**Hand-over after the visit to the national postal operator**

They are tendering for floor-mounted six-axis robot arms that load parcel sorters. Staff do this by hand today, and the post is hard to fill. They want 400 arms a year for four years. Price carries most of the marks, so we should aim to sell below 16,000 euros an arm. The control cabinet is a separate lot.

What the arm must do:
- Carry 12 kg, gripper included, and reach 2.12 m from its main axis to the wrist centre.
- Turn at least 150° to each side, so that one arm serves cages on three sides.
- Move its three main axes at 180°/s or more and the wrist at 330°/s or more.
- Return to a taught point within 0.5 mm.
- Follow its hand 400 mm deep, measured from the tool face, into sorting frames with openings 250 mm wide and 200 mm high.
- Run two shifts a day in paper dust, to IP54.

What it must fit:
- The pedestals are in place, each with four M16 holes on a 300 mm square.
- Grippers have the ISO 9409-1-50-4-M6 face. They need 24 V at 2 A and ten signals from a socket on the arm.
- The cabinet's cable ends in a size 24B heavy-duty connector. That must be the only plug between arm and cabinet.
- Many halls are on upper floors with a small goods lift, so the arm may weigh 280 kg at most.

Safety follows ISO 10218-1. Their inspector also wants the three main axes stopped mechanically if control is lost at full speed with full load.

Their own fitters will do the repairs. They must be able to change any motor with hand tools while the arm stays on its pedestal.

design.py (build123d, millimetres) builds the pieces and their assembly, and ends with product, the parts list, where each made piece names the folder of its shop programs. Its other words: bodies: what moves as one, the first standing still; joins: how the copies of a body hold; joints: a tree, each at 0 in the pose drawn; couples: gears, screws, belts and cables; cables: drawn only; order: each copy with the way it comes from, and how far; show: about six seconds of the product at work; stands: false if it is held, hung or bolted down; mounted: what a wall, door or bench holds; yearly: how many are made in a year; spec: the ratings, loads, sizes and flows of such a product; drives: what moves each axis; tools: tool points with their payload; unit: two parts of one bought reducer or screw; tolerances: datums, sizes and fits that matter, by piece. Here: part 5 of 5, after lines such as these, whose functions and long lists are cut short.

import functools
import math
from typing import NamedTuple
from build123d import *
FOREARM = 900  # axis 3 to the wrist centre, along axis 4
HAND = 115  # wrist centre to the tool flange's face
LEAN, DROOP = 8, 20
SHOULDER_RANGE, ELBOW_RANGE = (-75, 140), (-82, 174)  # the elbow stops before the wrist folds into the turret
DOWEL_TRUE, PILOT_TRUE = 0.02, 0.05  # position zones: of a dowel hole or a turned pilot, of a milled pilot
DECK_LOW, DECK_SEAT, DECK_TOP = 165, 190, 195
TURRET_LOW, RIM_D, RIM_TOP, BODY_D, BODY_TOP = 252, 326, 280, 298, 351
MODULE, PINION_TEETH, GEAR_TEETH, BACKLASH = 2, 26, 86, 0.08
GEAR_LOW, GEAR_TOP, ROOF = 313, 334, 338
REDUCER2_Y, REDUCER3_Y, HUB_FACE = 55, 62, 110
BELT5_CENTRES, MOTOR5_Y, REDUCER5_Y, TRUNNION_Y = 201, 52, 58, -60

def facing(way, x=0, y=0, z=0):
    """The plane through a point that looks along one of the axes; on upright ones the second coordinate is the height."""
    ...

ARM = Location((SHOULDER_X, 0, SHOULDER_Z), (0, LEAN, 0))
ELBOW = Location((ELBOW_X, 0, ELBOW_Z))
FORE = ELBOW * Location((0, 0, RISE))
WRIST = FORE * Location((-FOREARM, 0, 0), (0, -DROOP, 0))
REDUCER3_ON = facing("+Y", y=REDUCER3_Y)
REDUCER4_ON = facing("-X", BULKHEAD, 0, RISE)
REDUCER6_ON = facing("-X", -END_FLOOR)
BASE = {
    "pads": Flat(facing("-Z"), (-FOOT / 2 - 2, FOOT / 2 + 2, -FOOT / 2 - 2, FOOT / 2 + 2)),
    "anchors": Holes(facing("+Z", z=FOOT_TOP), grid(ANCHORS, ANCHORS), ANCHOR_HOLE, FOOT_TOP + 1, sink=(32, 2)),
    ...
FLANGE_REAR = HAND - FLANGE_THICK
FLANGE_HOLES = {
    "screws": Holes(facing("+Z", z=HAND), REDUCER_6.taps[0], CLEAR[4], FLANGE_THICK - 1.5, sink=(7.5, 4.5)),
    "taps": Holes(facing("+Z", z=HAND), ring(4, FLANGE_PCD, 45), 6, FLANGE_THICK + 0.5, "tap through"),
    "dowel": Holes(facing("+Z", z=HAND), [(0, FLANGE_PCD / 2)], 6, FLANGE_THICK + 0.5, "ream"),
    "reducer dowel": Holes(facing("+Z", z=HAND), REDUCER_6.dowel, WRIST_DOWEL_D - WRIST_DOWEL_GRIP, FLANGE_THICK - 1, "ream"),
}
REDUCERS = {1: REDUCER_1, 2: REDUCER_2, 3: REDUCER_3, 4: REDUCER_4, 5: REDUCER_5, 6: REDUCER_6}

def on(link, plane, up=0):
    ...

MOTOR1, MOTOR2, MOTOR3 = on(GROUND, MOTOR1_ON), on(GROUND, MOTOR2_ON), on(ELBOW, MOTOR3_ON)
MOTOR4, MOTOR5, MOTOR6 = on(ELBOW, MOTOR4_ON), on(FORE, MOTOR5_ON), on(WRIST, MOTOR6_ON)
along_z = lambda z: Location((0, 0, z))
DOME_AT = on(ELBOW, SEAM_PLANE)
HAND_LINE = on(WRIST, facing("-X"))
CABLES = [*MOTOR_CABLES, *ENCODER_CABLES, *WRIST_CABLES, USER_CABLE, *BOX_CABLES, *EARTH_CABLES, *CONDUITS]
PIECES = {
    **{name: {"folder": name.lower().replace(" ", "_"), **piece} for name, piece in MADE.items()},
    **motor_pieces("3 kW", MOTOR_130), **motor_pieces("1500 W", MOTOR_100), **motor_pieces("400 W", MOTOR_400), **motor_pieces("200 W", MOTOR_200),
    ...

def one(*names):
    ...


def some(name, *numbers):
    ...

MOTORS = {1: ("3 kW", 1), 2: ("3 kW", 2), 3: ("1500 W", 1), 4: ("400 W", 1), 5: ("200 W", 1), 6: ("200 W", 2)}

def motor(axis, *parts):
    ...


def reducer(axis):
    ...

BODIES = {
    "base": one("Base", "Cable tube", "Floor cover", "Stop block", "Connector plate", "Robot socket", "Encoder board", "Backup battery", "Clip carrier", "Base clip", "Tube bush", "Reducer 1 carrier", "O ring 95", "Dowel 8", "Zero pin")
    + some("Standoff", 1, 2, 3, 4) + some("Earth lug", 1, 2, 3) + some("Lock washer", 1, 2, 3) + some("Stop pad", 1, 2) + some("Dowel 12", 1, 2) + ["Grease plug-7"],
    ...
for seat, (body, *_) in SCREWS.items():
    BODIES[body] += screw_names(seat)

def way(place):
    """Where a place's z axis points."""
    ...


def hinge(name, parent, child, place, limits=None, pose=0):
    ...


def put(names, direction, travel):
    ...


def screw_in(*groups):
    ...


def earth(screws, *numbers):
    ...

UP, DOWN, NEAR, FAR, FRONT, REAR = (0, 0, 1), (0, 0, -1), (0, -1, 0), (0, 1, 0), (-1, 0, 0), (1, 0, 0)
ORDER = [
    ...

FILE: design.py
    *earth("arm earth", 4), put(some("Arm clip", 1, 2), FAR, 55), *screw_in("arm clips"), put(one("Hatch cover"), FAR, 15), *screw_in("hatch cover"), put(some("Core hole cap", 1, 2), NEAR, 20),
    put(one("Elbow cover"), way(DOME_AT), 90), *screw_in("elbow cover"), put(["Side cover-1"], NEAR, 25), put(["Side cover-2"], FAR, 25), *screw_in("near cover", "far cover"),
]
# The m6 dowels are only a light drive fit in H7 and are shut in by blind holes or gripped by an undersize one; the standoffs clinch themselves in; grommets and caps hold by their beads
# Of each ball bearing only one ring is pressed; the other slides into place.
PRESSED = [("Cable tube-1", "Base-1"), ("Guard tube-1", "Axis 4 shaft-1"), ("Gear bearing inner-1", "Centre gear-1"), ("Tube seal-1", "Turret-1"), ("Stop dog-1", "Turret-1"),
           ("Snout bearing inner-1", "Axis 4 shaft-1"), ("Snout seal-1", "Elbow housing-1"), ("Trunnion bearing outer-1", "Wrist body-1"), ("Trunnion seal-1", "Wrist body-1"),
           ("Pulley bearing inner-1", "Reducer 5 input-1"), ("Pilot bearing inner-1", "Reducer 5 input-1"), ("Zero pin-1", "Base-1"), ("Zero pin-2", "Turret-1"), ("Dowel 12-1", "Base-1"), ("Dowel 12-2", "Base-1"),
           ("Dowel 8-1", "Reducer 1 carrier-1"), ("Dowel 8-2", "Reducer 2 carrier-1"), ("Dowel 8-3", "Upper arm-1"), ("Dowel 5-1", "Axis 4 shaft-1"), ("Dowel 5-2", "Forearm tube-1"),
           ("Dowel 5-3", "Reducer 4 output-1"), ("Dowel 3-1", "Wrist body-1"), ("Dowel 3-2", "Tool flange-1"),
           ("Harness bush-1", "Harness bracket-1"), ("Guide bush-1", "Shoulder cover-1"), ("Guide bush-2", "Hub cover-1"), ("Entry bush-1", "Elbow housing-1"),
           ("Tube bush-1", "Cable tube-1"), ("Turret bush-1", "Turret-1"), ("Fork bush-1", "Forearm fork-1"),
           *[(name, "Upper arm-1") for name in some("Core hole cap", 1, 2)], *[(name, "Connector plate-1") for name in some("Standoff", 1, 2, 3, 4)]]
# Rated: the motor's torque by the ratio at 80 to 85% (cycloidal) or 70% (strain wave), or the reducer's rating if that is less. Peak: what the drive is set to, within the reducer's limit.
# At full reach with 12 kg, axis 2 holds 990 and axis 3 holds 260. At top speed the motors turn 4000 to 5000 rpm.
# The main bearing of axis 1 bears a tilt of 3920 N m in work and 7840 in an emergency. The path planner limits combined moves: axis 1 speeds up and brakes at 12 rad/s2 at most,
# and its share of top speed times that of axis 2 or 3 stays under a quarter. With 12 kg, in any posture and with axes 2 and 3 at their peaks, the tilt is then 3770 at most; a runaway of all three gives 7250.
RATINGS = {1: (920, 2450, 200), 2: (1180, 2300, 200), 3: (412, 1030, 200), 4: (71, 210, 370), 5: (33, 73, 370), 6: (21, 44, 600)}  # N m rated and peak after the gearing, degrees a second


def clocked(pilot, zone, dowel):
    """The bands of a pilot bore and of the dowel hole that clocks it."""
    hole = dowel.places(dowel.depth / 2)[0].position
    return {"features": [{"at": list(at), "size": "H7", "position": true} for at, true in ((pilot, zone), (hole, DOWEL_TRUE))]}

TOLERANCES = {"Base": clocked((0, 0, DECK_SEAT + 1), PILOT_TRUE, BASE["dowel"]), "Tool flange": clocked((0, 0, FLANGE_REAR + 1), DOWEL_TRUE, FLANGE_HOLES["reducer dowel"])}

product = {
    "name": "Six-axis industrial robot arm, 12 kg, 2.1 m",
    "yearly": 400,
    "pieces": PIECES,
    "bodies": BODIES,
    "joins": [[*pair, "press"] for pair in PRESSED] + [[pad, "Stop block-1", "glue"] for pad in some("Stop pad", 1, 2)] + [["Motor cable bush-1", "Elbow housing-1", "snap"]],
    "joints": [
        hinge("axis 1", "base", "turret", along_z(TURRET_LOW), (-170, 170)),
        hinge("axis 2", "turret", "upper arm", on(ARM, facing("-Y", y=REDUCER2_Y + 25)), SHOULDER_RANGE, -LEAN),
        hinge("axis 3", "upper arm", "elbow", on(ELBOW, REDUCER3_ON, 20), ELBOW_RANGE, -LEAN),
        hinge("axis 4", "elbow", "forearm", on(ELBOW, REDUCER4_ON, 20), (-195, 195)),
        hinge("axis 5", "forearm", "wrist", on(WRIST, facing("+Y")), (-135, 135), -DROOP),
        hinge("axis 6", "wrist", "flange", on(WRIST, REDUCER6_ON, 23), (-360, 360)),
        hinge("gear 1", "turret", "gear 1", along_z(ROOF)), hinge("rotor 1", "turret", "rotor 1", MOTOR1), hinge("rotor 2", "turret", "rotor 2", MOTOR2), hinge("rotor 3", "elbow", "rotor 3", MOTOR3),
        hinge("input 4", "elbow", "input 4", on(ELBOW, REDUCER4_ON)), hinge("rotor 4", "elbow", "rotor 4", MOTOR4),
        hinge("input 5", "forearm", "input 5", on(FORE, facing("+Y", -FOREARM, REDUCER5_Y))), hinge("rotor 5", "forearm", "rotor 5", MOTOR5), hinge("rotor 6", "wrist", "rotor 6", MOTOR6),
    ],
    "couples": [
        *[{"follows": follower, "drive": f"axis {axis}", "ratio": -REDUCERS[axis].ratio, "between": reducer(axis)[:0:-1], "unit": True}
          for axis, follower in zip(REDUCERS, ("gear 1", "rotor 2", "rotor 3", "input 4", "input 5", "rotor 6"))],
        {"follows": "rotor 1", "drive": "gear 1", "ratio": GEAR_TEETH / PINION_TEETH, "between": one("Pinion", "Centre gear")},
        {"follows": "rotor 4", "drive": "input 4", "between": one("Motor pulley", "Axis 4 pulley"), "belt": "Axis 4 belt-1"},
        {"follows": "rotor 5", "drive": "input 5", "between": ["Motor pulley-2", "Axis 5 pulley-1"], "belt": "Axis 5 belt-1"},
    ],
    "drives": [{"joint": f"axis {axis}", "by": motor(axis, "stator", "rotor"), "rated": rated, "peak": peak, "speed": speed, "brake": True} for axis, (rated, peak, speed) in RATINGS.items()],
    "tools": [{"on": "Tool flange-1", "at": list((HAND_LINE * along_z(HAND)).position), "payload_kg": 12}],
    # The cabinet is left out: all of its lines end at the robot socket on the base.
    # Motor rails: six servo drives, 3 x 230 V. Motors 1 and 2: 13 A rated, held to 35 A, 4 x 2.5 mm2 (motor cables 1, 2); motor 3: 7 A, 21 A, 4 x 1.5 mm2 (3);
    #   motor 4: 2.8 A, 8.4 A; motors 5 and 6: 1.6 A, 4.8 A; 4 x 0.5 mm2 (4 to 6). Peaks last under a second.
    # Brake rail: 24 V 4 A from the cabinet, one output an axis (0.8, 0.8, 0.7, 0.3, 0.3, 0.3 A), on a pair in each motor cable; without it the brakes close.
    # Encoder rail: 5 V 1 A from the drives, by the signal cable to the encoder board, which passes supply and data pair to encoder cables 1 to 6 (0.12 A each).
    # Backup rail: 3.6 V, 0.2 mA from the battery, through the board's diode and resistor to the six encoders' turn counters; 0.22 F on the board holds them for 12 minutes without it.
    # From the wrist plugs in the elbow on, power, brake and encoder lines of motors 5 and 6 share one hybrid cable each (wrist cables 1, 2), with the encoder pairs in an inner screen.
    # Screens: those of the motor cables are clamped to the robot socket's frame and the plugs' shells. Those of the encoder cables run from the encoders' plugs, by a pole of their own at the wrist plugs,
    #   to pin 7 of their ports and the board's frame net, which goes by four plated holes to the earthed connector plate, and by two pins to the signal cable's screen.
    # User line: 24 V 2 A and ten signals to the user socket on the elbow.
    # Earth: from the socket's PE to lugs on the connector plate, the base and the upper arm; a core in each motor cable earths the link that carries the motor.
    # The stop button, on the pendant, opens the cabinet's two-channel circuit, which takes the torque off all drives and drops the brake rail.
    "cables": CABLES,
    "tolerances": TOLERANCES,
    "order": ORDER,
    "show": [
        {"move": {"axis 1": -35, "axis 2": 58, "axis 3": 15, "axis 5": -31}, "seconds": 1.4},
        {"move": {"axis 2": 72, "axis 3": 17, "axis 5": -19, "axis 6": 90}, "seconds": 0.6},
        {"move": {"axis 1": 50, "axis 2": 5, "axis 3": 20, "axis 4": 100, "axis 5": 70, "axis 6": -120}, "seconds": 1.4},
        {"move": {"axis 1": 140, "axis 2": 45, "axis 3": -5, "axis 4": 0, "axis 5": -24, "axis 6": -270}, "seconds": 1.4},
        {"move": {f"axis {axis}": 0 for axis in MOTORS}, "seconds": 1.6},
    ],
    "stands": False,
    "mounted": ["Base-1"],
    "spec": {"grams": 250000, "ip": 54, "mates": [["Tool flange-1", "PCD 50"], ["Base-1", "holes 300"]]},
}
